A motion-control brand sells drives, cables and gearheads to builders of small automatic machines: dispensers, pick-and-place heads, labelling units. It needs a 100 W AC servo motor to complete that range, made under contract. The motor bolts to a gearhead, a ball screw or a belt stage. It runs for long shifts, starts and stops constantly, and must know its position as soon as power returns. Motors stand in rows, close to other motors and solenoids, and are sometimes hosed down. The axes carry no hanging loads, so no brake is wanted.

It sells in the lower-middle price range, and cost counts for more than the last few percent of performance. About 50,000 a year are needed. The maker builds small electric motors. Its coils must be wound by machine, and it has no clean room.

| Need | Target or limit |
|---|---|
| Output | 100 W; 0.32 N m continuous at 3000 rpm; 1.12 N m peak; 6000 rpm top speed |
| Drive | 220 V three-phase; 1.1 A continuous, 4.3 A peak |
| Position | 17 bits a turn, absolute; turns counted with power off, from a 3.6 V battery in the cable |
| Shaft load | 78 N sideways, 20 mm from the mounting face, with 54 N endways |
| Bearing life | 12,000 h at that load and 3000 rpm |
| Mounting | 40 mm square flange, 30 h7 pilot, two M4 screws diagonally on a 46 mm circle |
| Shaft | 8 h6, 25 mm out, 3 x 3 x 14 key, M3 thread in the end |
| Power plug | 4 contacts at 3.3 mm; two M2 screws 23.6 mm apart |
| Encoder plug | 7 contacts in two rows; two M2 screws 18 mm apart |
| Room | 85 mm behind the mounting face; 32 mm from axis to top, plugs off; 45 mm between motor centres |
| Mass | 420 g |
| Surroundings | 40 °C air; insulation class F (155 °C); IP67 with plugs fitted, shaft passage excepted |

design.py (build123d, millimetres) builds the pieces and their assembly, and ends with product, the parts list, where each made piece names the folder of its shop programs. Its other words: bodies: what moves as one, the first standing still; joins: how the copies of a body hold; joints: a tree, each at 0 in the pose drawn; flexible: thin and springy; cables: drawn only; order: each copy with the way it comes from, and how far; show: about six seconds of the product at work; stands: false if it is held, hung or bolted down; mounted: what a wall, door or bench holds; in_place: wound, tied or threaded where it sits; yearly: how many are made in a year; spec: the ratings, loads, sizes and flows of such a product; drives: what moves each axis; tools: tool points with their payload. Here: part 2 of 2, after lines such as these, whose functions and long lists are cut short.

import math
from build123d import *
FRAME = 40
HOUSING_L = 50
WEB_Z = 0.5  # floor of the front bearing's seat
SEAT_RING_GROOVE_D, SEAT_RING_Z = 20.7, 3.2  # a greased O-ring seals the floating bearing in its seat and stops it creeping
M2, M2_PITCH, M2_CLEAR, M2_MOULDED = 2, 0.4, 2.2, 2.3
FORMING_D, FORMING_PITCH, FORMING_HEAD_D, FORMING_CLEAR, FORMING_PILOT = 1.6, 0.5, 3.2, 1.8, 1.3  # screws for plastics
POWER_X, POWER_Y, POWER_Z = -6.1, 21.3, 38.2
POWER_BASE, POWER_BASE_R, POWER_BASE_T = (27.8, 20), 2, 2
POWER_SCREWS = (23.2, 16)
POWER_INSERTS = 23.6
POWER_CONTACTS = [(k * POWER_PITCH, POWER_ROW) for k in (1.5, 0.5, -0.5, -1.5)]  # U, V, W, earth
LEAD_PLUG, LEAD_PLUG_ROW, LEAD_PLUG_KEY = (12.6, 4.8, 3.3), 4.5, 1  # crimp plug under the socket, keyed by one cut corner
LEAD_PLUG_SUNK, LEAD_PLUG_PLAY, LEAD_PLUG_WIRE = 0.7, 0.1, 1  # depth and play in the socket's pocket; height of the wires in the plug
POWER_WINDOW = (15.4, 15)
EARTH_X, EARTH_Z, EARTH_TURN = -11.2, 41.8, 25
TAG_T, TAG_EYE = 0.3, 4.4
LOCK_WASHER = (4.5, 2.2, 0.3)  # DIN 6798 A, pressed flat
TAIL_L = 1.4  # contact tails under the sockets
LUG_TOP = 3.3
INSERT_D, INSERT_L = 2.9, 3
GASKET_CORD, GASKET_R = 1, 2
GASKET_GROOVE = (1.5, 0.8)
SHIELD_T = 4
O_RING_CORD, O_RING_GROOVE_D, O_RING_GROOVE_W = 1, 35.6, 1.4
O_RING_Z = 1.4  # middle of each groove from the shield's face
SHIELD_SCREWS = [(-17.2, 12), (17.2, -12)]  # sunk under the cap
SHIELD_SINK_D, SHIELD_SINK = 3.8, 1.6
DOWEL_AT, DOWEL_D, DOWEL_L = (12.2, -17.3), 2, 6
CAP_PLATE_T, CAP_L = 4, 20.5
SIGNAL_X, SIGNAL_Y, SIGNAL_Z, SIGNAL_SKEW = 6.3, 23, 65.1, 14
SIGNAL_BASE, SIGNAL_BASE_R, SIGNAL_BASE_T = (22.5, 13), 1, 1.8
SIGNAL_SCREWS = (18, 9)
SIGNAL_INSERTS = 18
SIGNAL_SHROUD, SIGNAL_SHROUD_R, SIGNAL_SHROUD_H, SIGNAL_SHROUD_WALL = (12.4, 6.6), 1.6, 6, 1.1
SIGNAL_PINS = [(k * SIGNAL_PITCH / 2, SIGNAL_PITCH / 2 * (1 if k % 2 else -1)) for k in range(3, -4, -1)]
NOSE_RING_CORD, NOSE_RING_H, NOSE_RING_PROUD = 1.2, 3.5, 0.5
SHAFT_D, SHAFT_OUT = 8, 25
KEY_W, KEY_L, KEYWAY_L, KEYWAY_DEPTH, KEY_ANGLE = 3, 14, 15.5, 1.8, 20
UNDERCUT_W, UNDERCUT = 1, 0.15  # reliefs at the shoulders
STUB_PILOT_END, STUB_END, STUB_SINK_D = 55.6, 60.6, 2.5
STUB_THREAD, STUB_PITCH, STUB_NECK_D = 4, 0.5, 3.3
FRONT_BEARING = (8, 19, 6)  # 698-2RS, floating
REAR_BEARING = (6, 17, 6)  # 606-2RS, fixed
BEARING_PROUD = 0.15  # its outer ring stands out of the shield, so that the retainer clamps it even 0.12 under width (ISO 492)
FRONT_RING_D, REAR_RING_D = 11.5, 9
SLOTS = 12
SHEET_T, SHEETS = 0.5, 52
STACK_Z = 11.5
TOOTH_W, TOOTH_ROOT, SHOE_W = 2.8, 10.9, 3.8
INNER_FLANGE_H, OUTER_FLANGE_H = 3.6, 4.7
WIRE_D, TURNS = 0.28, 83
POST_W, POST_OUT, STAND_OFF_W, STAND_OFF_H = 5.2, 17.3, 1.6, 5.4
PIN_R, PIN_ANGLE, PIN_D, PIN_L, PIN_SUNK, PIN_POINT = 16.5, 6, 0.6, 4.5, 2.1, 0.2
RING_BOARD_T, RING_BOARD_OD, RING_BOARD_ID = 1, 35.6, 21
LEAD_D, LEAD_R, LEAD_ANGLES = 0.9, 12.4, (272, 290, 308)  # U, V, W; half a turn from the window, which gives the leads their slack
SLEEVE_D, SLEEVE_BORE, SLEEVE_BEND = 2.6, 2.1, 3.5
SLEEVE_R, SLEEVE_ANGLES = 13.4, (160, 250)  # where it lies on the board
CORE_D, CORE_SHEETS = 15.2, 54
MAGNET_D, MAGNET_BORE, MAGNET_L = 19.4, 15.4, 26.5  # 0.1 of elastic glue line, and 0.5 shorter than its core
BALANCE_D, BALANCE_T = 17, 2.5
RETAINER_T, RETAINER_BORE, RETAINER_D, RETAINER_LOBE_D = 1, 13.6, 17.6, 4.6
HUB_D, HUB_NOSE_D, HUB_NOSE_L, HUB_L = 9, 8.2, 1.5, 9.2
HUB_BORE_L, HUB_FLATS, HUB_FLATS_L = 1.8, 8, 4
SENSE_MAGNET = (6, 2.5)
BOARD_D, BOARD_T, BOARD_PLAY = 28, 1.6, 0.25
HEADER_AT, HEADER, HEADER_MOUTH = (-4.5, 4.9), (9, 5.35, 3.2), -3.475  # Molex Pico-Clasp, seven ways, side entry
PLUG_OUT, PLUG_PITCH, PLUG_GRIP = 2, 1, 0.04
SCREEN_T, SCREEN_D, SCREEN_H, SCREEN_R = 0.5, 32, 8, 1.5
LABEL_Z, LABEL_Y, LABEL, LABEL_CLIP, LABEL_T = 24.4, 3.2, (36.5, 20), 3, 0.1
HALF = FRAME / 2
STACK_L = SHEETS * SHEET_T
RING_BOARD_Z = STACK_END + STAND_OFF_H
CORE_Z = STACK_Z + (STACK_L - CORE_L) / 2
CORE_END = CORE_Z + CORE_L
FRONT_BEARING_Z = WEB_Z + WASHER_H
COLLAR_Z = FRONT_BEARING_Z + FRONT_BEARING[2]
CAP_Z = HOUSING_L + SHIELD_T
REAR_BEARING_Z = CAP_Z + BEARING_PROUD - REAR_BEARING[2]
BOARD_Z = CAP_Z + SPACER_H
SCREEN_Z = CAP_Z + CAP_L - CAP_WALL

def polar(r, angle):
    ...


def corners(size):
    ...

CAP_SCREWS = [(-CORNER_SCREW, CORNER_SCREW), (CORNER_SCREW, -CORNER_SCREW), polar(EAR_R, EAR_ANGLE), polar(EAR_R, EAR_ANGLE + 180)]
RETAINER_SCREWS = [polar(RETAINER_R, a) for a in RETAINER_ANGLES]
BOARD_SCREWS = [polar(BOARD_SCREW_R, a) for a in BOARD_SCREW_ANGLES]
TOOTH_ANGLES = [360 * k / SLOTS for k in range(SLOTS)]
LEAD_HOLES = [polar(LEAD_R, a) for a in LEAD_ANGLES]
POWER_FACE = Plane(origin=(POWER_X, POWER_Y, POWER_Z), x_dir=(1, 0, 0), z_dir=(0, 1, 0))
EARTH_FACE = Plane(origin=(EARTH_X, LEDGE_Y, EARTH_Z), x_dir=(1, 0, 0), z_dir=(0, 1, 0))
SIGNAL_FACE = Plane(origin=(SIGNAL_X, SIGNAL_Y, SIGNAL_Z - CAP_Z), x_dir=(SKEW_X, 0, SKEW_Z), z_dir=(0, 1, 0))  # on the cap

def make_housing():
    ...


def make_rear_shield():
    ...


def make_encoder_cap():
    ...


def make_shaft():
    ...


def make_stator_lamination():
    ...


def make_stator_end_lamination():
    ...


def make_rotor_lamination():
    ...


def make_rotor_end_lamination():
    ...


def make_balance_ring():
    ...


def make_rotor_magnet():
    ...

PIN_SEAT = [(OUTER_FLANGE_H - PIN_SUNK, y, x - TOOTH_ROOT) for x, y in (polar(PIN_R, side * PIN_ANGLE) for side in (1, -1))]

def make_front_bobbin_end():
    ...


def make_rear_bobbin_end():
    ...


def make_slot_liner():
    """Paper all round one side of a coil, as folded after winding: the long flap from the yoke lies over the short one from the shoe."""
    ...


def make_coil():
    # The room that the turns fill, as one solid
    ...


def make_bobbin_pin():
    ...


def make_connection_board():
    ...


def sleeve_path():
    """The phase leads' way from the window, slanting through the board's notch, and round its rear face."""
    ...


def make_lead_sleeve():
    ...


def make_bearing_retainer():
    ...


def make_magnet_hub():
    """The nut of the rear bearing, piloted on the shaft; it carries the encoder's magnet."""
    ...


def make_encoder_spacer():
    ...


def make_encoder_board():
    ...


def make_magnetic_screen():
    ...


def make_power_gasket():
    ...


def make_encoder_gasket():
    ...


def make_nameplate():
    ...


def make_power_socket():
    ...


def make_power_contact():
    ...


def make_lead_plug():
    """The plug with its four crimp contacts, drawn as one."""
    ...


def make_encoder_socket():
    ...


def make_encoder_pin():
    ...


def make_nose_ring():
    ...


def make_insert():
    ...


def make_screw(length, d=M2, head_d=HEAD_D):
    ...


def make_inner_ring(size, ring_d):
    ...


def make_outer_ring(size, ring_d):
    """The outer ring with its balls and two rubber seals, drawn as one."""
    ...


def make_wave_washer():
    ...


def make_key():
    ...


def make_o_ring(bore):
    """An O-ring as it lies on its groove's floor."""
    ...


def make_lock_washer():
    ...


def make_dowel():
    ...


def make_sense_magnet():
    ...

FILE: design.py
def make_earth_tag():
    with BuildPart() as tag:
        with BuildSketch():
            Circle(2.1)
            SlotCenterPoint((TAG_EYE / 2, 0), (TAG_EYE, 0), 2.2)
            Circle(M2_CLEAR / 2, mode=Mode.SUBTRACT)
            with Locations((TAG_EYE, 0)):
                Circle(0.5, mode=Mode.SUBTRACT)
        extrude(amount=TAG_T)
    return tag.part


PLUG_NOSE = (HEADER[0] - 1.4, 3, HEADER[2] - 1.1)


def make_header():
    with BuildPart() as header:
        with Locations((0, HEADER_MOUTH, 0)):
            Box(*HEADER, align=(Align.CENTER, Align.MIN, Align.MIN))
        with Locations((0, HEADER_MOUTH, HEADER[2] / 2)):
            Box(*PLUG_NOSE, align=(Align.CENTER, Align.MIN, Align.CENTER), mode=Mode.SUBTRACT)
        with Locations((0, HEADER_MOUTH, 0.3)):  # keyways for the plug's ribs
            with GridLocations(6.8, 0, 2, 1):
                Box(0.6, PLUG_NOSE[1], 0.3, align=(Align.CENTER, Align.MIN, Align.MIN), mode=Mode.SUBTRACT)
    return header.part


def make_plug():
    with BuildPart() as plug:
        Box(PLUG_NOSE[0] + PLUG_GRIP, *PLUG_NOSE[1:], align=(Align.CENTER, Align.MIN, Align.CENTER))
        Box(HEADER[0] - 1, PLUG_OUT, HEADER[2] - 0.3, align=(Align.CENTER, Align.MAX, Align.CENTER))
        with Locations((0, 0, 0.35 - HEADER[2] / 2)):
            with GridLocations(6.8, 0, 2, 1):
                Box(0.5, PLUG_NOSE[1], 0.3, align=(Align.CENTER, Align.MIN, Align.MIN))
    return plug.part


# ---- Places in the product: the motor lies on its side with the shaft toward -y
MOTOR = Plane(origin=(0, 0, HALF), x_dir=(-1, 0, 0), z_dir=(0, 1, 0)).location
ROTOR = MOTOR * Rot(Z=KEY_ANGLE)
SHIELD = MOTOR * Pos(Z=HOUSING_L)
CAP = MOTOR * Pos(Z=CAP_Z)
CLAMP = CAP * Pos(Z=BEARING_PROUD)
POWER = MOTOR * POWER_FACE.location
EARTH = MOTOR * EARTH_FACE.location * Rot(Z=-EARTH_TURN)
SIGNAL = CAP * SIGNAL_FACE.location
BOARD_TOP = MOTOR * Pos(Z=BOARD_Z + BOARD_T)
PLUG = BOARD_TOP * Pos(HEADER_AT[0], HEADER_AT[1] + HEADER_MOUTH, HEADER[2] / 2)
SCREEN_TURN = math.degrees(math.asin(2 * SIGNAL_X / SCREEN_D))
TEETH = [MOTOR * Rot(Z=a) * Plane(origin=(TOOTH_ROOT, 0, STACK_Z + STACK_L / 2), x_dir=(0, 0, 1), z_dir=(1, 0, 0)).location for a in TOOTH_ANGLES]
FRONT_END, REAR_END = Rot(Z=180) * Pos(X=STACK_L / 2), Pos(X=STACK_L / 2)
SHEET_Z = [STACK_Z + k * SHEET_T for k in range(SHEETS)]
CORE_SHEET_Z = [CORE_Z + k * SHEET_T for k in range(CORE_SHEETS)]

if __name__ == "__main__":
    lamination, end_lamination, core, balance = make_stator_lamination(), make_stator_end_lamination(), make_rotor_lamination(), make_balance_ring()
    front_end, rear_end, liner, coil, bobbin_pin = make_front_bobbin_end(), make_rear_bobbin_end(), make_slot_liner(), make_coil(), make_bobbin_pin()
    o_ring, insert, contact, encoder_pin = make_o_ring(O_RING_GROOVE_D), make_insert(), make_power_contact(), make_encoder_pin()
    screw, forming_screw = {length: make_screw(length) for length in (3, 5, 7, 16)}, make_screw(5, FORMING_D, FORMING_HEAD_D)
    assembly = Compound(children=[
        MOTOR * make_housing(),  # Housing-1
        SHIELD * make_rear_shield(),  # Rear shield-1
        CAP * make_encoder_cap(),  # Encoder cap-1
        MOTOR * Plane(origin=(-HALF, LABEL_Y, LABEL_Z), x_dir=(0, 0, 1), z_dir=(-1, 0, 0)).location * make_nameplate(),  # Nameplate-1
        *[MOTOR * Rot(Z=a) * Pos(Z=z) * lamination for a in TOOTH_ANGLES for z in SHEET_Z[:-1]],  # Stator lamination
        *[MOTOR * Rot(Z=a) * Pos(Z=SHEET_Z[-1]) * end_lamination for a in TOOTH_ANGLES],  # Stator end lamination
        *[tooth * FRONT_END * front_end for tooth in TEETH],  # Front bobbin end
        *[tooth * REAR_END * rear_end for tooth in TEETH],  # Rear bobbin end
        *[tooth * Rot(Z=turn) * liner for tooth in TEETH for turn in (0, 180)],  # Slot liner
        *[tooth * coil for tooth in TEETH],  # Stator coil
        *[tooth * REAR_END * Location(seat, (0, 90, 0)) * bobbin_pin for tooth in TEETH for seat in PIN_SEAT],  # Bobbin pin
        MOTOR * Pos(Z=RING_BOARD_Z) * make_connection_board(),  # Connection board-1
        MOTOR * make_lead_sleeve(),  # Lead sleeve-1
        ROTOR * make_shaft(),  # Shaft-1
        ROTOR * Pos(0, SHAFT_D / 2 - KEYWAY_DEPTH, -SHAFT_OUT) * make_key(),  # Key-1
        *[ROTOR * Pos(Z=z) * core for z in CORE_SHEET_Z[:-1]],  # Rotor lamination
        ROTOR * Pos(Z=CORE_SHEET_Z[-1]) * make_rotor_end_lamination(),  # Rotor end lamination-1
        *[ROTOR * Pos(Z=z) * balance for z in (CORE_Z - BALANCE_T, CORE_END)],  # Balance ring
        ROTOR * Pos(Z=CORE_Z) * make_rotor_magnet(),  # Rotor magnet-1
        MOTOR * Pos(Z=SEAT_RING_Z) * make_o_ring(SEAT_RING_GROOVE_D - 2 * O_RING_CORD),  # Bearing O-ring-1
        MOTOR * Pos(Z=WEB_Z) * make_wave_washer(),  # Wave washer-1
        ROTOR * Pos(Z=FRONT_BEARING_Z) * make_inner_ring(FRONT_BEARING, FRONT_RING_D),  # Front bearing inner ring-1
        MOTOR * Pos(Z=FRONT_BEARING_Z) * make_outer_ring(FRONT_BEARING, FRONT_RING_D),  # Front bearing outer ring-1
        ROTOR * Pos(Z=REAR_BEARING_Z) * make_inner_ring(REAR_BEARING, REAR_RING_D),  # Rear bearing inner ring-1
        MOTOR * Pos(Z=REAR_BEARING_Z) * make_outer_ring(REAR_BEARING, REAR_RING_D),  # Rear bearing outer ring-1
        *[SHIELD * Pos(Z=z) * o_ring for z in (-O_RING_Z, SHIELD_T + O_RING_Z)],  # Case O-ring
        SHIELD * Pos(*DOWEL_AT, -DOWEL_L / 2) * make_dowel(),  # Dowel-1
        *[CAP * Pos(*p, -SHIELD_SINK) * screw[7] for p in SHIELD_SCREWS],  # Shield screw
        CLAMP * make_bearing_retainer(),  # Bearing retainer-1
        *[CLAMP * Pos(*p, RETAINER_T) * screw[5] for p in RETAINER_SCREWS],  # Retainer screw
        CLAMP * Rot(Z=KEY_ANGLE) * make_magnet_hub(),  # Magnet hub-1
        CLAMP * Pos(Z=HUB_L - SENSE_MAGNET[1]) * make_sense_magnet(),  # Encoder magnet-1
        CAP * make_encoder_spacer(),  # Encoder spacer-1
        MOTOR * Pos(Z=BOARD_Z) * make_encoder_board(),  # Encoder board-1
        *[BOARD_TOP * Pos(*p) * screw[16] for p in BOARD_SCREWS],  # Board screw
        BOARD_TOP * Pos(*HEADER_AT) * make_header(),  # Harness header-1
        PLUG * make_plug(),  # Harness plug-1
        MOTOR * Pos(Z=SCREEN_Z) * Rot(Z=-SCREEN_TURN) * Rot(Y=180) * make_magnetic_screen(),  # Magnetic screen-1
        *[CAP * Pos(*p, CAP_PLATE_T) * screw[7] for p in CAP_SCREWS],  # Cap screw
        EARTH * make_earth_tag(),  # Earth tag-1
        EARTH * Pos(Z=TAG_T) * make_lock_washer(),  # Earth lock washer-1
        EARTH * Pos(Z=TAG_T + LOCK_WASHER[2]) * screw[3],  # Earth screw-1
        POWER * make_power_socket(),  # Power socket-1
        *[POWER * Pos(*p) * contact for p in POWER_CONTACTS],  # Power contact
        *[POWER * Pos(side * POWER_INSERTS / 2, 0, LUG_TOP) * insert for side in (-1, 1)],  # Power socket insert
        POWER * Pos(Z=(GASKET_GROOVE[1] - GASKET_CORD) / 2) * make_power_gasket(),  # Power gasket-1
        POWER * Pos(Z=LEAD_PLUG_SUNK) * make_lead_plug(),  # Lead plug-1
        *[POWER * Pos(*p, POWER_BASE_T) * screw[5] for p in corners(POWER_SCREWS)],  # Power socket screw
        SIGNAL * make_encoder_socket(),  # Encoder socket-1
        *[SIGNAL * Pos(*p, -TAIL_L) * encoder_pin for p in SIGNAL_PINS],  # Encoder pin
        *[SIGNAL * Pos(side * SIGNAL_INSERTS / 2, 0, LUG_TOP) * insert for side in (-1, 1)],  # Encoder socket insert
        SIGNAL * Pos(Z=NOSE_RING_H) * make_nose_ring(),  # Socket O-ring-1
        SIGNAL * Pos(Z=(GASKET_GROOVE[1] - GASKET_CORD) / 2) * make_encoder_gasket(),  # Encoder gasket-1
        *[SIGNAL * Pos(*p, SIGNAL_BASE_T) * forming_screw for p in corners(SIGNAL_SCREWS)],  # Encoder socket screw
    ])


def place(frame, *point):
    return list((frame * Pos(*point)).position)


def way(frame, *direction):
    return list((frame * Pos(*direction)).position - frame.position)


def along(frame, point, direction):
    return ["stator", place(frame, *point), way(frame, *direction)]


def copies(name, count):
    return [f"{name}-{k + 1}" for k in range(count)]


def thread(male, d, pitch, start, end):
    return {"male": male, "d": d, "pitch": pitch, "from": list(start), "to": list(end)}


def pan_screw(length, locking=", with locking patch"):
    return {"bought": f"pan head screw JIS B1111 M2x{length}, cross recess{locking}", "material": "steel", "finish": "blackened steel",
            "threads": [thread(True, M2, M2_PITCH, (0, 0, 0), (0, 0, -length))]}


def put(names, direction, travel):
    return {"put": [names] if isinstance(names, str) else names, "from": direction, "travel": travel}


def coil_end(tooth, seat):
    """From the coil's rear end, over the bobbin's flange, to the pin that it is wrapped and soldered to."""
    end, x, y, z = tooth * REAR_END, (OUTER_FLANGE_H + STAND_OFF_H) / 2, *seat[1:]
    return [along(end, (x - 1.3, y, z - 2.6), (1, 0, 0.4)), along(end, (x, y, z - 1), (0, 0, 1)), along(end, (x, y, z - PIN_D / 2), (0, 0, 1))]


def lead_plug_exit(k):
    return along(POWER, (POWER_CONTACTS[k][0], LEAD_PLUG_ROW - LEAD_PLUG[1] / 2, LEAD_PLUG_SUNK - LEAD_PLUG[2] + LEAD_PLUG_WIRE), (0, -1, 0))


def phase_lead(k):
    """From the plug through the sleeve, beside the other two, and on to its hole in the connection board."""
    path, top, hole = sleeve_path(), RING_BOARD_Z + RING_BOARD_T, LEAD_ANGLES[k]
    across, above = polar(0.6 * LEAD_D, 120 * k - 30)

    def in_sleeve(share):
        ahead = path % share
        side = Vector(0, 0, 1).cross(ahead).normalized()
        return path @ share + side * across + ahead.cross(side) * above

    points = [lead_plug_exit(k), *[along(MOTOR, in_sleeve(s / 100), (in_sleeve((s + 0.1) / 100) - in_sleeve(s / 100)).normalized()) for s in range(0, 100, 4)]]
    if k:  # past the lead before it
        points.append(along(MOTOR, (*polar(SLEEVE_R - across, LEAD_ANGLES[k - 1]), top + SLEEVE_D / 2 + above), (*polar(1, LEAD_ANGLES[k - 1] + 95), 0)))
    return [*points, along(MOTOR, (*LEAD_HOLES[k], top), (*polar(1, hole + 105), -0.7))]


def earth_lead():
    """From the plug over the phase leads, and in a loop of slack under the socket to the tag."""
    r, high, x = 3.1 * LEAD_D, POWER_Y - 0.6 * LEAD_D, POWER_X + POWER_CONTACTS[3][0]
    far, z = POWER_X + POWER_WINDOW[0] / 2 - 1.2 - r, POWER_Z - LEAD_PLUG_ROW + LEAD_PLUG[1] / 2 + r + 0.1
    return [lead_plug_exit(3), along(MOTOR, (x + r, high - 0.15, z), (1, 0.12, 0)), along(MOTOR, (far, high, z), (1, 0, 0)), along(MOTOR, (far + r, high - 0.4, z + r), (0, -0.15, 1)),
            along(MOTOR, (far, high - 1.1, z + 2 * r), (-1, -0.15, 0)), along(EARTH, (TAG_EYE, 0, TAG_T), (-1, 0, -0.3))]


def encoder_lead(k):
    """From a pin's tail down through the cap's window, and in a loop of slack over the board into the plug."""
    x_plug = HEADER_AT[0] + (k - 3) * PLUG_PITCH
    x = SIGNAL_X + (3 - k) * PLUG_PITCH
    low, high, mouth = HEADER[2] / 2, HEADER[2] + 0.3, HEADER_AT[1] + HEADER_MOUTH - PLUG_OUT
    return [along(SIGNAL, (*SIGNAL_PINS[k], -TAIL_L), (0, 0, -1)), along(BOARD_TOP, (x, 14.2, 1.2), (0, -1, 0.8)), along(BOARD_TOP, (x, 7, high), (0, -1, 0)),
            along(BOARD_TOP, (x, -3, high), (0, -1, 0)), along(BOARD_TOP, ((x + x_plug) / 2, -3 - (x - x_plug) / 2, high - 0.4), (-1, 0, 0)),
            along(BOARD_TOP, (x_plug, -3, low + 0.2), (0, 1, -0.1)), along(BOARD_TOP, (x_plug, mouth, low), (0, 1, 0))]


def wound_segment(k):
    """The steps that stack, insulate and wind one tooth. The die does the stacking; the liners' flaps stand open for the winding and are folded after it."""
    sheets, liners = SEGMENTS[k], zip(LINERS[2 * k:2 * k + 2], (1, -1))
    return [{"put": sheets[:1]}, *[put(sheet, REAR, 3) for sheet in sheets[1:]], put(FRONT_ENDS[k], FRONT, 6), put(f"@pinned end {k + 1}", REAR, 6),
            *[put(liner, way(TEETH[k], 0, side, 0), 6) for liner, side in liners], {"put": [COILS[k]], "in_place": "wound"}]


LAMINATIONS, CORES = copies("Stator lamination", SLOTS * (SHEETS - 1)), [*copies("Rotor lamination", CORE_SHEETS - 1), "Rotor end lamination-1"]
SEGMENTS = [[*LAMINATIONS[k * (SHEETS - 1):(k + 1) * (SHEETS - 1)], end] for k, end in enumerate(copies("Stator end lamination", SLOTS))]
MIDDLES = [sheets[SHEETS // 2] for sheets in SEGMENTS]
FRONT_ENDS, REAR_ENDS, LINERS = copies("Front bobbin end", SLOTS), copies("Rear bobbin end", SLOTS), copies("Slot liner", 2 * SLOTS)
COILS, PINS = copies("Stator coil", SLOTS), copies("Bobbin pin", 2 * SLOTS)
POWER_UNIT = ["Power socket-1", *copies("Power contact", 4), *copies("Power socket insert", 2)]
SIGNAL_UNIT = ["Encoder socket-1", *copies("Encoder pin", 7), *copies("Encoder socket insert", 2)]
FRONT, REAR, ABOVE, BELOW = [0, -1, 0], [0, 1, 0], [0, 0, 1], [0, 0, -1]
POWER_SOCKET = "servo motor power socket, 4 contacts, 250 V 7 A, IP67"
SIGNAL_SOCKET = "servo motor encoder socket, 7 pins, 1 A, IP67"
BEARING_698 = "deep-groove ball bearing 698-2RS C3, 8 x 19 x 6"
BEARING_606 = "deep-groove ball bearing 606-2RS C3, 6 x 17 x 6"
INSERT_THREAD = [thread(False, M2, M2_PITCH, (0, 0, 0), (0, 0, -INSERT_L))]
PAINT = "#46566a paint"

product = {
    "name": "AC servo motor, 100 W, 40 mm flange, 17-bit absolute encoder",
    "yearly": 50000,
    "pieces": {
        "Housing": {"folder": "housing", "material": "aluminium A380", "finish": PAINT},  # mounting face, pilot, bores and earth ledge are masked and stay bright
        "Rear shield": {"folder": "rear_shield", "material": "aluminium A380", "finish": PAINT, "inside": "aluminium"},
        "Encoder cap": {"folder": "encoder_cap", "material": "PBT-GF30 V0", "finish": "#46566a plastic"},
        "Nameplate": {"folder": "nameplate", "material": "PET", "finish": "#2e303c plastic"},
        "Stator lamination": {"folder": "stator_lamination", "material": "electrical steel M400-50A", "finish": "steel"},
        "Rotor lamination": {"folder": "rotor_lamination", "material": "electrical steel M400-50A", "finish": "steel"},
        "Stator end lamination": {"folder": "stator_end_lamination", "material": "electrical steel M400-50A", "finish": "steel"},
        "Rotor end lamination": {"folder": "rotor_end_lamination", "material": "electrical steel M400-50A", "finish": "steel"},
        "Front bobbin end": {"folder": "front_bobbin_end", "material": "PBT-GF30 V0", "finish": "white plastic"},
        "Rear bobbin end": {"folder": "rear_bobbin_end", "material": "PBT-GF30 V0", "finish": "white plastic"},
        "Connection board": {"folder": "connection_board", "material": "FR4", "finish": "green plastic"},
        "Shaft": {"folder": "shaft", "material": "steel C45", "finish": "bright steel",
                  "threads": [thread(True, STUB_THREAD, STUB_PITCH, (0, 0, STUB_END), (0, 0, STUB_PILOT_END + UNDERCUT_W))]},
        "Balance ring": {"folder": "balance_ring", "material": "brass C360", "finish": "brass"},
        "Bearing retainer": {"folder": "bearing_retainer", "material": "structural steel S355", "finish": "zinc steel"},
        "Magnet hub": {"folder": "magnet_hub", "material": "brass C360", "finish": "brass",
                       "threads": [thread(False, STUB_THREAD, STUB_PITCH, (0, 0, HUB_BORE_L), (0, 0, HUB_L - SENSE_MAGNET[1]))]},
        "Encoder spacer": {"folder": "encoder_spacer", "material": "PBT-GF30 V0", "finish": "black plastic"},
        "Encoder board": {"folder": "encoder_board", "material": "FR4", "finish": "green plastic"},
        "Magnetic screen": {"folder": "magnetic_screen", "material": "steel DC01", "finish": "zinc steel"},
        "Power gasket": {"folder": "power_gasket", "material": "silicone", "finish": "black rubber"},
        "Encoder gasket": {"folder": "encoder_gasket", "material": "silicone", "finish": "black rubber"},
        "Stator coil": {"bought": f"enamelled copper wire {WIRE_D}, class H, wound as a motor stator coil of {TURNS} turns", "material": "copper", "finish": "copper", "grams": 3.3},
        "Slot liner": {"bought": "aramid insulating paper 0.13, class H, cut and creased", "material": "aramid paper", "finish": "#efe6c4 plastic", "grams": 0.056},
        "Bobbin pin": {"bought": "tinned bronze terminal pin 0.6 x 4.5", "material": "phosphor bronze", "finish": "tinned"},
        "Lead sleeve": {"bought": "silicone-coated glass braid sleeving, bore 2.1, class H, 2.5 kV", "material": "silicone", "finish": "white rubber", "grams": 0.1, "flexible": True},
        "Rotor magnet": {"bought": f"radial ring magnet {MAGNET_D} x {MAGNET_BORE} x {MAGNET_L}, NdFeB N42SH, 10 poles, skewed", "material": "neodymium", "finish": "nickel", "grams": 21.9},
        "Key": {"bought": "square-ended parallel key DIN6885 B 3 x 3 x 14, steel C45", "material": "steel C45", "finish": "steel", "grams": 1},
        "Wave washer": {"bought": "wave spring washer for bearing 626, 18.6 x 15.3 x 0.25, 25 N", "material": "spring steel", "finish": "bright steel", "grams": 0.172, "flexible": True},
        # Both bearings have C3 clearance for their tight, warm inner rings; balls and rubber seals count with the outer ring
        "Front bearing inner ring": {"bought": BEARING_698, "material": "bearing steel 100Cr6", "finish": "bright steel", "grams": 2},
        "Front bearing outer ring": {"bought": BEARING_698, "material": "bearing steel 100Cr6", "finish": "bright steel", "grams": 5.2},
        # At the rated shaft loads and 3000 rpm the 698 (C 2.24 kN, P 119 N) lasts 37,000 h and the 606 (C 2.26 kN, P 143 N) 22,000 h
        "Rear bearing inner ring": {"bought": BEARING_606, "material": "bearing steel 100Cr6", "finish": "bright steel", "grams": 1.4},
        "Rear bearing outer ring": {"bought": BEARING_606, "material": "bearing steel 100Cr6", "finish": "bright steel", "grams": 4.6},
        "Case O-ring": {"bought": "ORING 35.5x1"},
        "Bearing O-ring": {"bought": "O-ring 19 x 1, fluororubber", "material": "rubber", "finish": "black rubber"},
        "Socket O-ring": {"bought": "O-ring 9.5 x 1.2, silicone", "material": "silicone", "finish": "#35c078 rubber"},
        "Dowel": {"bought": "ISO2338 2x6"},
        "Encoder magnet": {"bought": "encoder magnet 6 x 2.5, NdFeB N35SH, magnetised across", "material": "neodymium", "finish": "nickel", "grams": 0.53},
        "Harness header": {"bought": "connector header Molex Pico-Clasp 202396-0707, 7 ways, 1 A, to 105 C", "material": "PA6", "finish": "#e8dcc0 plastic", "grams": 0.15},
        "Harness plug": {"bought": "connector plug Molex Pico-Clasp, 7 ways, 1 A, to 105 C, keyed", "material": "PBT", "finish": "white plastic", "grams": 0.1},
        "Earth tag": {"bought": "earth solder tag M2, short", "material": "brass, tinned", "finish": "tinned", "grams": 0.05},
        "Earth lock washer": {"bought": "serrated lock washer DIN6798 A 2.2", "material": "spring steel", "finish": "zinc steel", "grams": 0.03},
        "Power socket": {"bought": POWER_SOCKET, "material": "LCP plastic", "finish": "#1c1c22 plastic", "grams": 2.6},
        "Power contact": {"bought": POWER_SOCKET, "material": "phosphor bronze", "finish": "gold", "grams": 0.07},
        "Power socket insert": {"bought": POWER_SOCKET, "material": "brass", "finish": "brass", "grams": 0.09, "threads": INSERT_THREAD},
        "Lead plug": {"bought": "connector plug with crimp contacts, 4 ways at 3.3, 250 V 7 A, keyed, the power socket's inner mate", "material": "LCP plastic", "finish": "white plastic", "grams": 0.4},
        "Encoder socket": {"bought": SIGNAL_SOCKET, "material": "LCP plastic", "finish": "#1c1c22 plastic", "grams": 1.1},
        "Encoder pin": {"bought": SIGNAL_SOCKET, "material": "phosphor bronze", "finish": "gold", "grams": 0.02},
        "Encoder socket insert": {"bought": SIGNAL_SOCKET, "material": "brass", "finish": "brass", "grams": 0.09, "threads": INSERT_THREAD},
        "Shield screw": pan_screw(7),
        "Cap screw": pan_screw(7),
        "Retainer screw": pan_screw(5),
        "Board screw": pan_screw(16),
        "Earth screw": pan_screw(3, locking=""),
        "Power socket screw": pan_screw(5, locking=", with all-round sealing and locking patch"),  # 1.5 d in the casting
        "Encoder socket screw": {"bought": "thread-forming pan head screw 1.6x5 for plastics, cross recess", "material": "steel", "finish": "blackened steel",
                                 "threads": [thread(True, FORMING_D, -FORMING_PITCH, (0, 0, 0), (0, 0, -5))]},
    },
    "bodies": {
        "stator": ["Housing-1"],
        "rotor": ["Shaft-1", "Key-1", *CORES, *copies("Balance ring", 2), "Rotor magnet-1", "Front bearing inner ring-1", "Rear bearing inner ring-1",
                  "Magnet hub-1", "Encoder magnet-1"],
    },
    "joins": [
        *[[a, b, "crimp"] for sheets in (*SEGMENTS, CORES) for a, b in zip(sheets, sheets[1:])],  # interlocks, clinched in the die
        *[[MIDDLES[k - 1], MIDDLES[k], "weld"] for k in range(SLOTS)],
        # Peg and lugs locate a bobbin end for the winding; the impregnating varnish then bonds ends and liners over their whole faces
        *[[end, sheets[k], "glue"] for ends, k in ((FRONT_ENDS, 0), (REAR_ENDS, -1)) for end, sheets in zip(ends, SEGMENTS)],
        *[[liner, MIDDLES[k // 2], "glue"] for k, liner in enumerate(LINERS)],
        *[[sheet, "Housing-1", "glue"] for sheet in MIDDLES],  # the housing is shrunk on the whole ring, with retaining compound for when it runs hot
        *[[a, b, "linked"] for a, b in zip(COILS, REAR_ENDS)],  # wound round both bobbin ends and varnished
        *[[p, REAR_ENDS[k // 2], "overmould"] for k, p in enumerate(PINS)],
        *[[p, "Connection board-1", "solder"] for p in PINS],
        *[[sheet, "Shaft-1", "press"] for sheet in (*CORES, *copies("Balance ring", 2))],
        # Elastic, addition-curing silicone adhesive, cured at 150 C in a centring sleeve before magnetising: the warm core must not stretch the brittle ring
        ["Rotor magnet-1", CORES[CORE_SHEETS // 2], "glue"],  # bonded to every sheet under it
        ["Lead sleeve-1", "Connection board-1", "glue"],  # a bead of adhesive along it takes the strain off the solder joints
        *[["Lead plug-1", contact, "press"] for contact in copies("Power contact", 4)],  # the contacts' own grip
        ["Key-1", "Shaft-1", "press"],
        ["Front bearing inner ring-1", "Shaft-1", "press"],
        ["Rear bearing inner ring-1", "Shaft-1", "press"],
        ["Dowel-1", "Housing-1", "press"],  # m6 in H7, and shut in by the cap
        ["Magnet hub-1", "Shaft-1", "glue"],  # medium thread locker; tightened to 0.5 N m against the bearing's inner ring
        ["Encoder magnet-1", "Magnet hub-1", "glue"],
        ["Harness header-1", "Encoder board-1", "solder"],
        ["Harness plug-1", "Harness header-1", "press"],  # the connector's own friction lock
        ["Magnetic screen-1", "Encoder cap-1", "glue"],
        ["Nameplate-1", "Housing-1", "glue"],
    ],
    "joints": [{"name": "shaft", "type": "hinge", "on": "stator", "moves": "rotor", "at": place(MOTOR, 0, 0, COLLAR_Z), "axis": FRONT}],  # endless, both ways
    # 332 turns a phase on 1.5 T in the teeth give 21.8 V per 1000 rpm cold; 6.6 ohm a phase.
    # With the magnet at 120 C that is 0.32 N m at 0.99 A and 1.15 N m at 3.9 A.
    "drives": [{"joint": "shaft", "by": ["Stator coil-1", "Rotor lamination-1"], "rated": 0.32, "peak": 1.12, "speed": 36000, "brake": False}],
    "tools": [{"on": "Shaft-1", "at": place(MOTOR, 0, 0, -20), "payload_kg": 7.95}],  # a motor has no payload: this is its rated side load of 78 N
    #   The drive limits the current; the fuse belongs in the drive's mains lead, and the motor has none.
    #   From the keyed plug under the socket three AWG 24 ETFE leads (600 V) run in one sleeve to the connection board, which joins the twelve coils in star.
    #   Contact 4 earths the housing through its own lead, tag and screw.
    # Encoder rails: 5 V, 70 mA from the drive, and 3.6 V, 10 uA from the battery in the cable, behind a diode and a resistor; the controller measures it and warns under 3.1 V.
    #   Seven AWG 30 leads run from the encoder socket to J1 of the encoder board: 5 V, 0 V, battery plus, battery minus, data A, data B (RS-485) and screen.
    # There is no brake or fan. The machine's stop button opens a contactor ahead of the drive.
    "cables": [
        *[{"d": WIRE_D, "finish": "copper", "through": coil_end(tooth, seat)} for tooth in TEETH for seat in PIN_SEAT],
        *[{"d": LEAD_D, "finish": f"{colour} plastic", "through": phase_lead(k)} for k, colour in enumerate(("red", "white", "black"))],
        {"d": LEAD_D, "finish": "green plastic", "through": earth_lead()},
        *[{"d": 0.6, "finish": f"{colour} plastic", "through": encoder_lead(k)} for k, colour in enumerate(("red", "black", "brown", "white", "blue", "yellow", "green"))],
    ],
    "order": [
        # The pins stand in the mould and the bobbin end is moulded round them
        *[{"group": f"pinned end {k + 1}", "steps": [{"put": [REAR_ENDS[k]]}, put(PINS[2 * k:2 * k + 2], REAR, 6)]} for k in range(SLOTS)],
        *[{"group": f"wound segment {k + 1}", "steps": wound_segment(k)} for k in range(SLOTS)],
        # Pins and leads are soldered to the board on the bench; then the stator is dipped in class H varnish and baked at 150 C
        {"group": "wound stator", "steps": [
            {"put": ["@wound segment 1"]}, *[put(f"@wound segment {k + 1}", REAR, 40) for k in range(1, SLOTS)], put("Connection board-1", REAR, 8)]},
        {"group": "rotor pack", "steps": [{"put": CORES[:1]}, *[put(sheet, REAR, 3) for sheet in CORES[1:]]]},  # stacked in the die
        {"group": "shield", "steps": [
            {"put": ["Rear shield-1"]}, put("Case O-ring-1", FRONT, 6), put("Case O-ring-2", REAR, 6),
            put(["Rear bearing inner ring-1", "Rear bearing outer ring-1"], REAR, 12), put("Bearing retainer-1", REAR, 8), put(copies("Retainer screw", 3), REAR, 10)]},
        # Both bearings are pressed on by their inner rings, with the shaft itself on the anvil; the rear one's sleeve reaches through the retainer
        {"group": "magnet rotor", "steps": [
            {"put": ["Shaft-1"]}, *[put(part, REAR, 55) for part in ("Balance ring-1", "@rotor pack", "Rotor magnet-1", "Balance ring-2")],
            put(["Front bearing inner ring-1", "Front bearing outer ring-1"], FRONT, 36), put("@shield", REAR, 15)]},
        {"group": "hub", "steps": [{"put": ["Magnet hub-1"]}, put("Encoder magnet-1", REAR, 6)]},

        {"group": "board", "steps": [{"put": ["Encoder board-1"]}, put("Harness header-1", REAR, 5)]},
        {"group": "power socket", "steps": [{"put": POWER_UNIT}, put("Power gasket-1", BELOW, 5), put("Lead plug-1", BELOW, 5)]},
        {"group": "encoder socket", "steps": [{"put": SIGNAL_UNIT}, put("Socket O-ring-1", ABOVE, 6), put("Encoder gasket-1", BELOW, 5)]},
        {"group": "cap", "steps": [{"put": ["Encoder cap-1"]}, put("Magnetic screen-1", FRONT, 22), put("@encoder socket", ABOVE, 10), put(copies("Encoder socket screw", 4), ABOVE, 10)]},
        {"put": ["Housing-1"]},
        put("@wound stator", REAR, 45),  # the press's nest clocks it by the board's notch
        {"put": ["Lead sleeve-1"], "in_place": "threaded"},  # with its leads, through the notch and out of the window; their crimp contacts click into the plug outside
        put("Earth tag-1", ABOVE, 6),
        put("Earth lock washer-1", ABOVE, 6),
        put("Earth screw-1", ABOVE, 8),
        put("@power socket", ABOVE, 10),  # plugged 10 above its pad; the slack is then drawn back and laid on the board
        put(copies("Power socket screw", 4), ABOVE, 10),
        put("Dowel-1", REAR, 8),
        put("Bearing O-ring-1", REAR, 50),
        put("Wave washer-1", REAR, 52),
        put("@magnet rotor", REAR, 80),  # carried by its shield, with a guide on the output end; the dowel clocks it
        put(copies("Shield screw", 2), REAR, 12),
        put("@hub", REAR, 9),
        put("Encoder spacer-1", REAR, 12),
        put("@board", REAR, 6),
        put(copies("Board screw", 3), REAR, 22),
        {"put": ["Harness plug-1"], "path": [[0, 0, -3.2], [0, 8, 0]]},
        put("@cap", REAR, 22),
        put(copies("Cap screw", 4), REAR, 26),
        put("Key-1", way(ROTOR, 0, 1, 0), 6),
        put("Nameplate-1", [1, 0, 0], 5),
    ],
    "show": [
        {"move": {"shaft": 90}, "seconds": 0.7}, {"move": {"shaft": 180}, "seconds": 0.7}, {"move": {"shaft": -180}, "seconds": 1.2},
        {"move": {"shaft": 900}, "seconds": 2.2, "steady": True}, {"move": {"shaft": 720}, "seconds": 1},
    ],
    "stands": False,
    "mounted": ["Housing-1"],  # by two M4 screws of the machine, whose plate carries the heat away
    "spec": {
        "size": [FRAME, SHAFT_OUT + CAP_Z + CAP_L, HALF + SIGNAL_Y + SIGNAL_SHROUD_H],
        "grams": 365,
        "volts": 220, "watts": 100,
        "ip": 67,  # with both plugs on; the shaft's passage has only the front bearing's rubber seals, which keep out splashes
        "mates": [["Housing-1", "PCD 46"], ["Shaft-1", "M3"]],
        "loads": [{"on": "Shaft-1", "newtons": 78, "way": BELOW, "at": place(MOTOR, 0, 0, -20)}, {"on": "Shaft-1", "newtons": 54, "way": REAR, "at": place(MOTOR, 0, 0, -SHAFT_OUT)},
                  {"joint": "shaft", "newton_metres": 1.12}],
    },
}
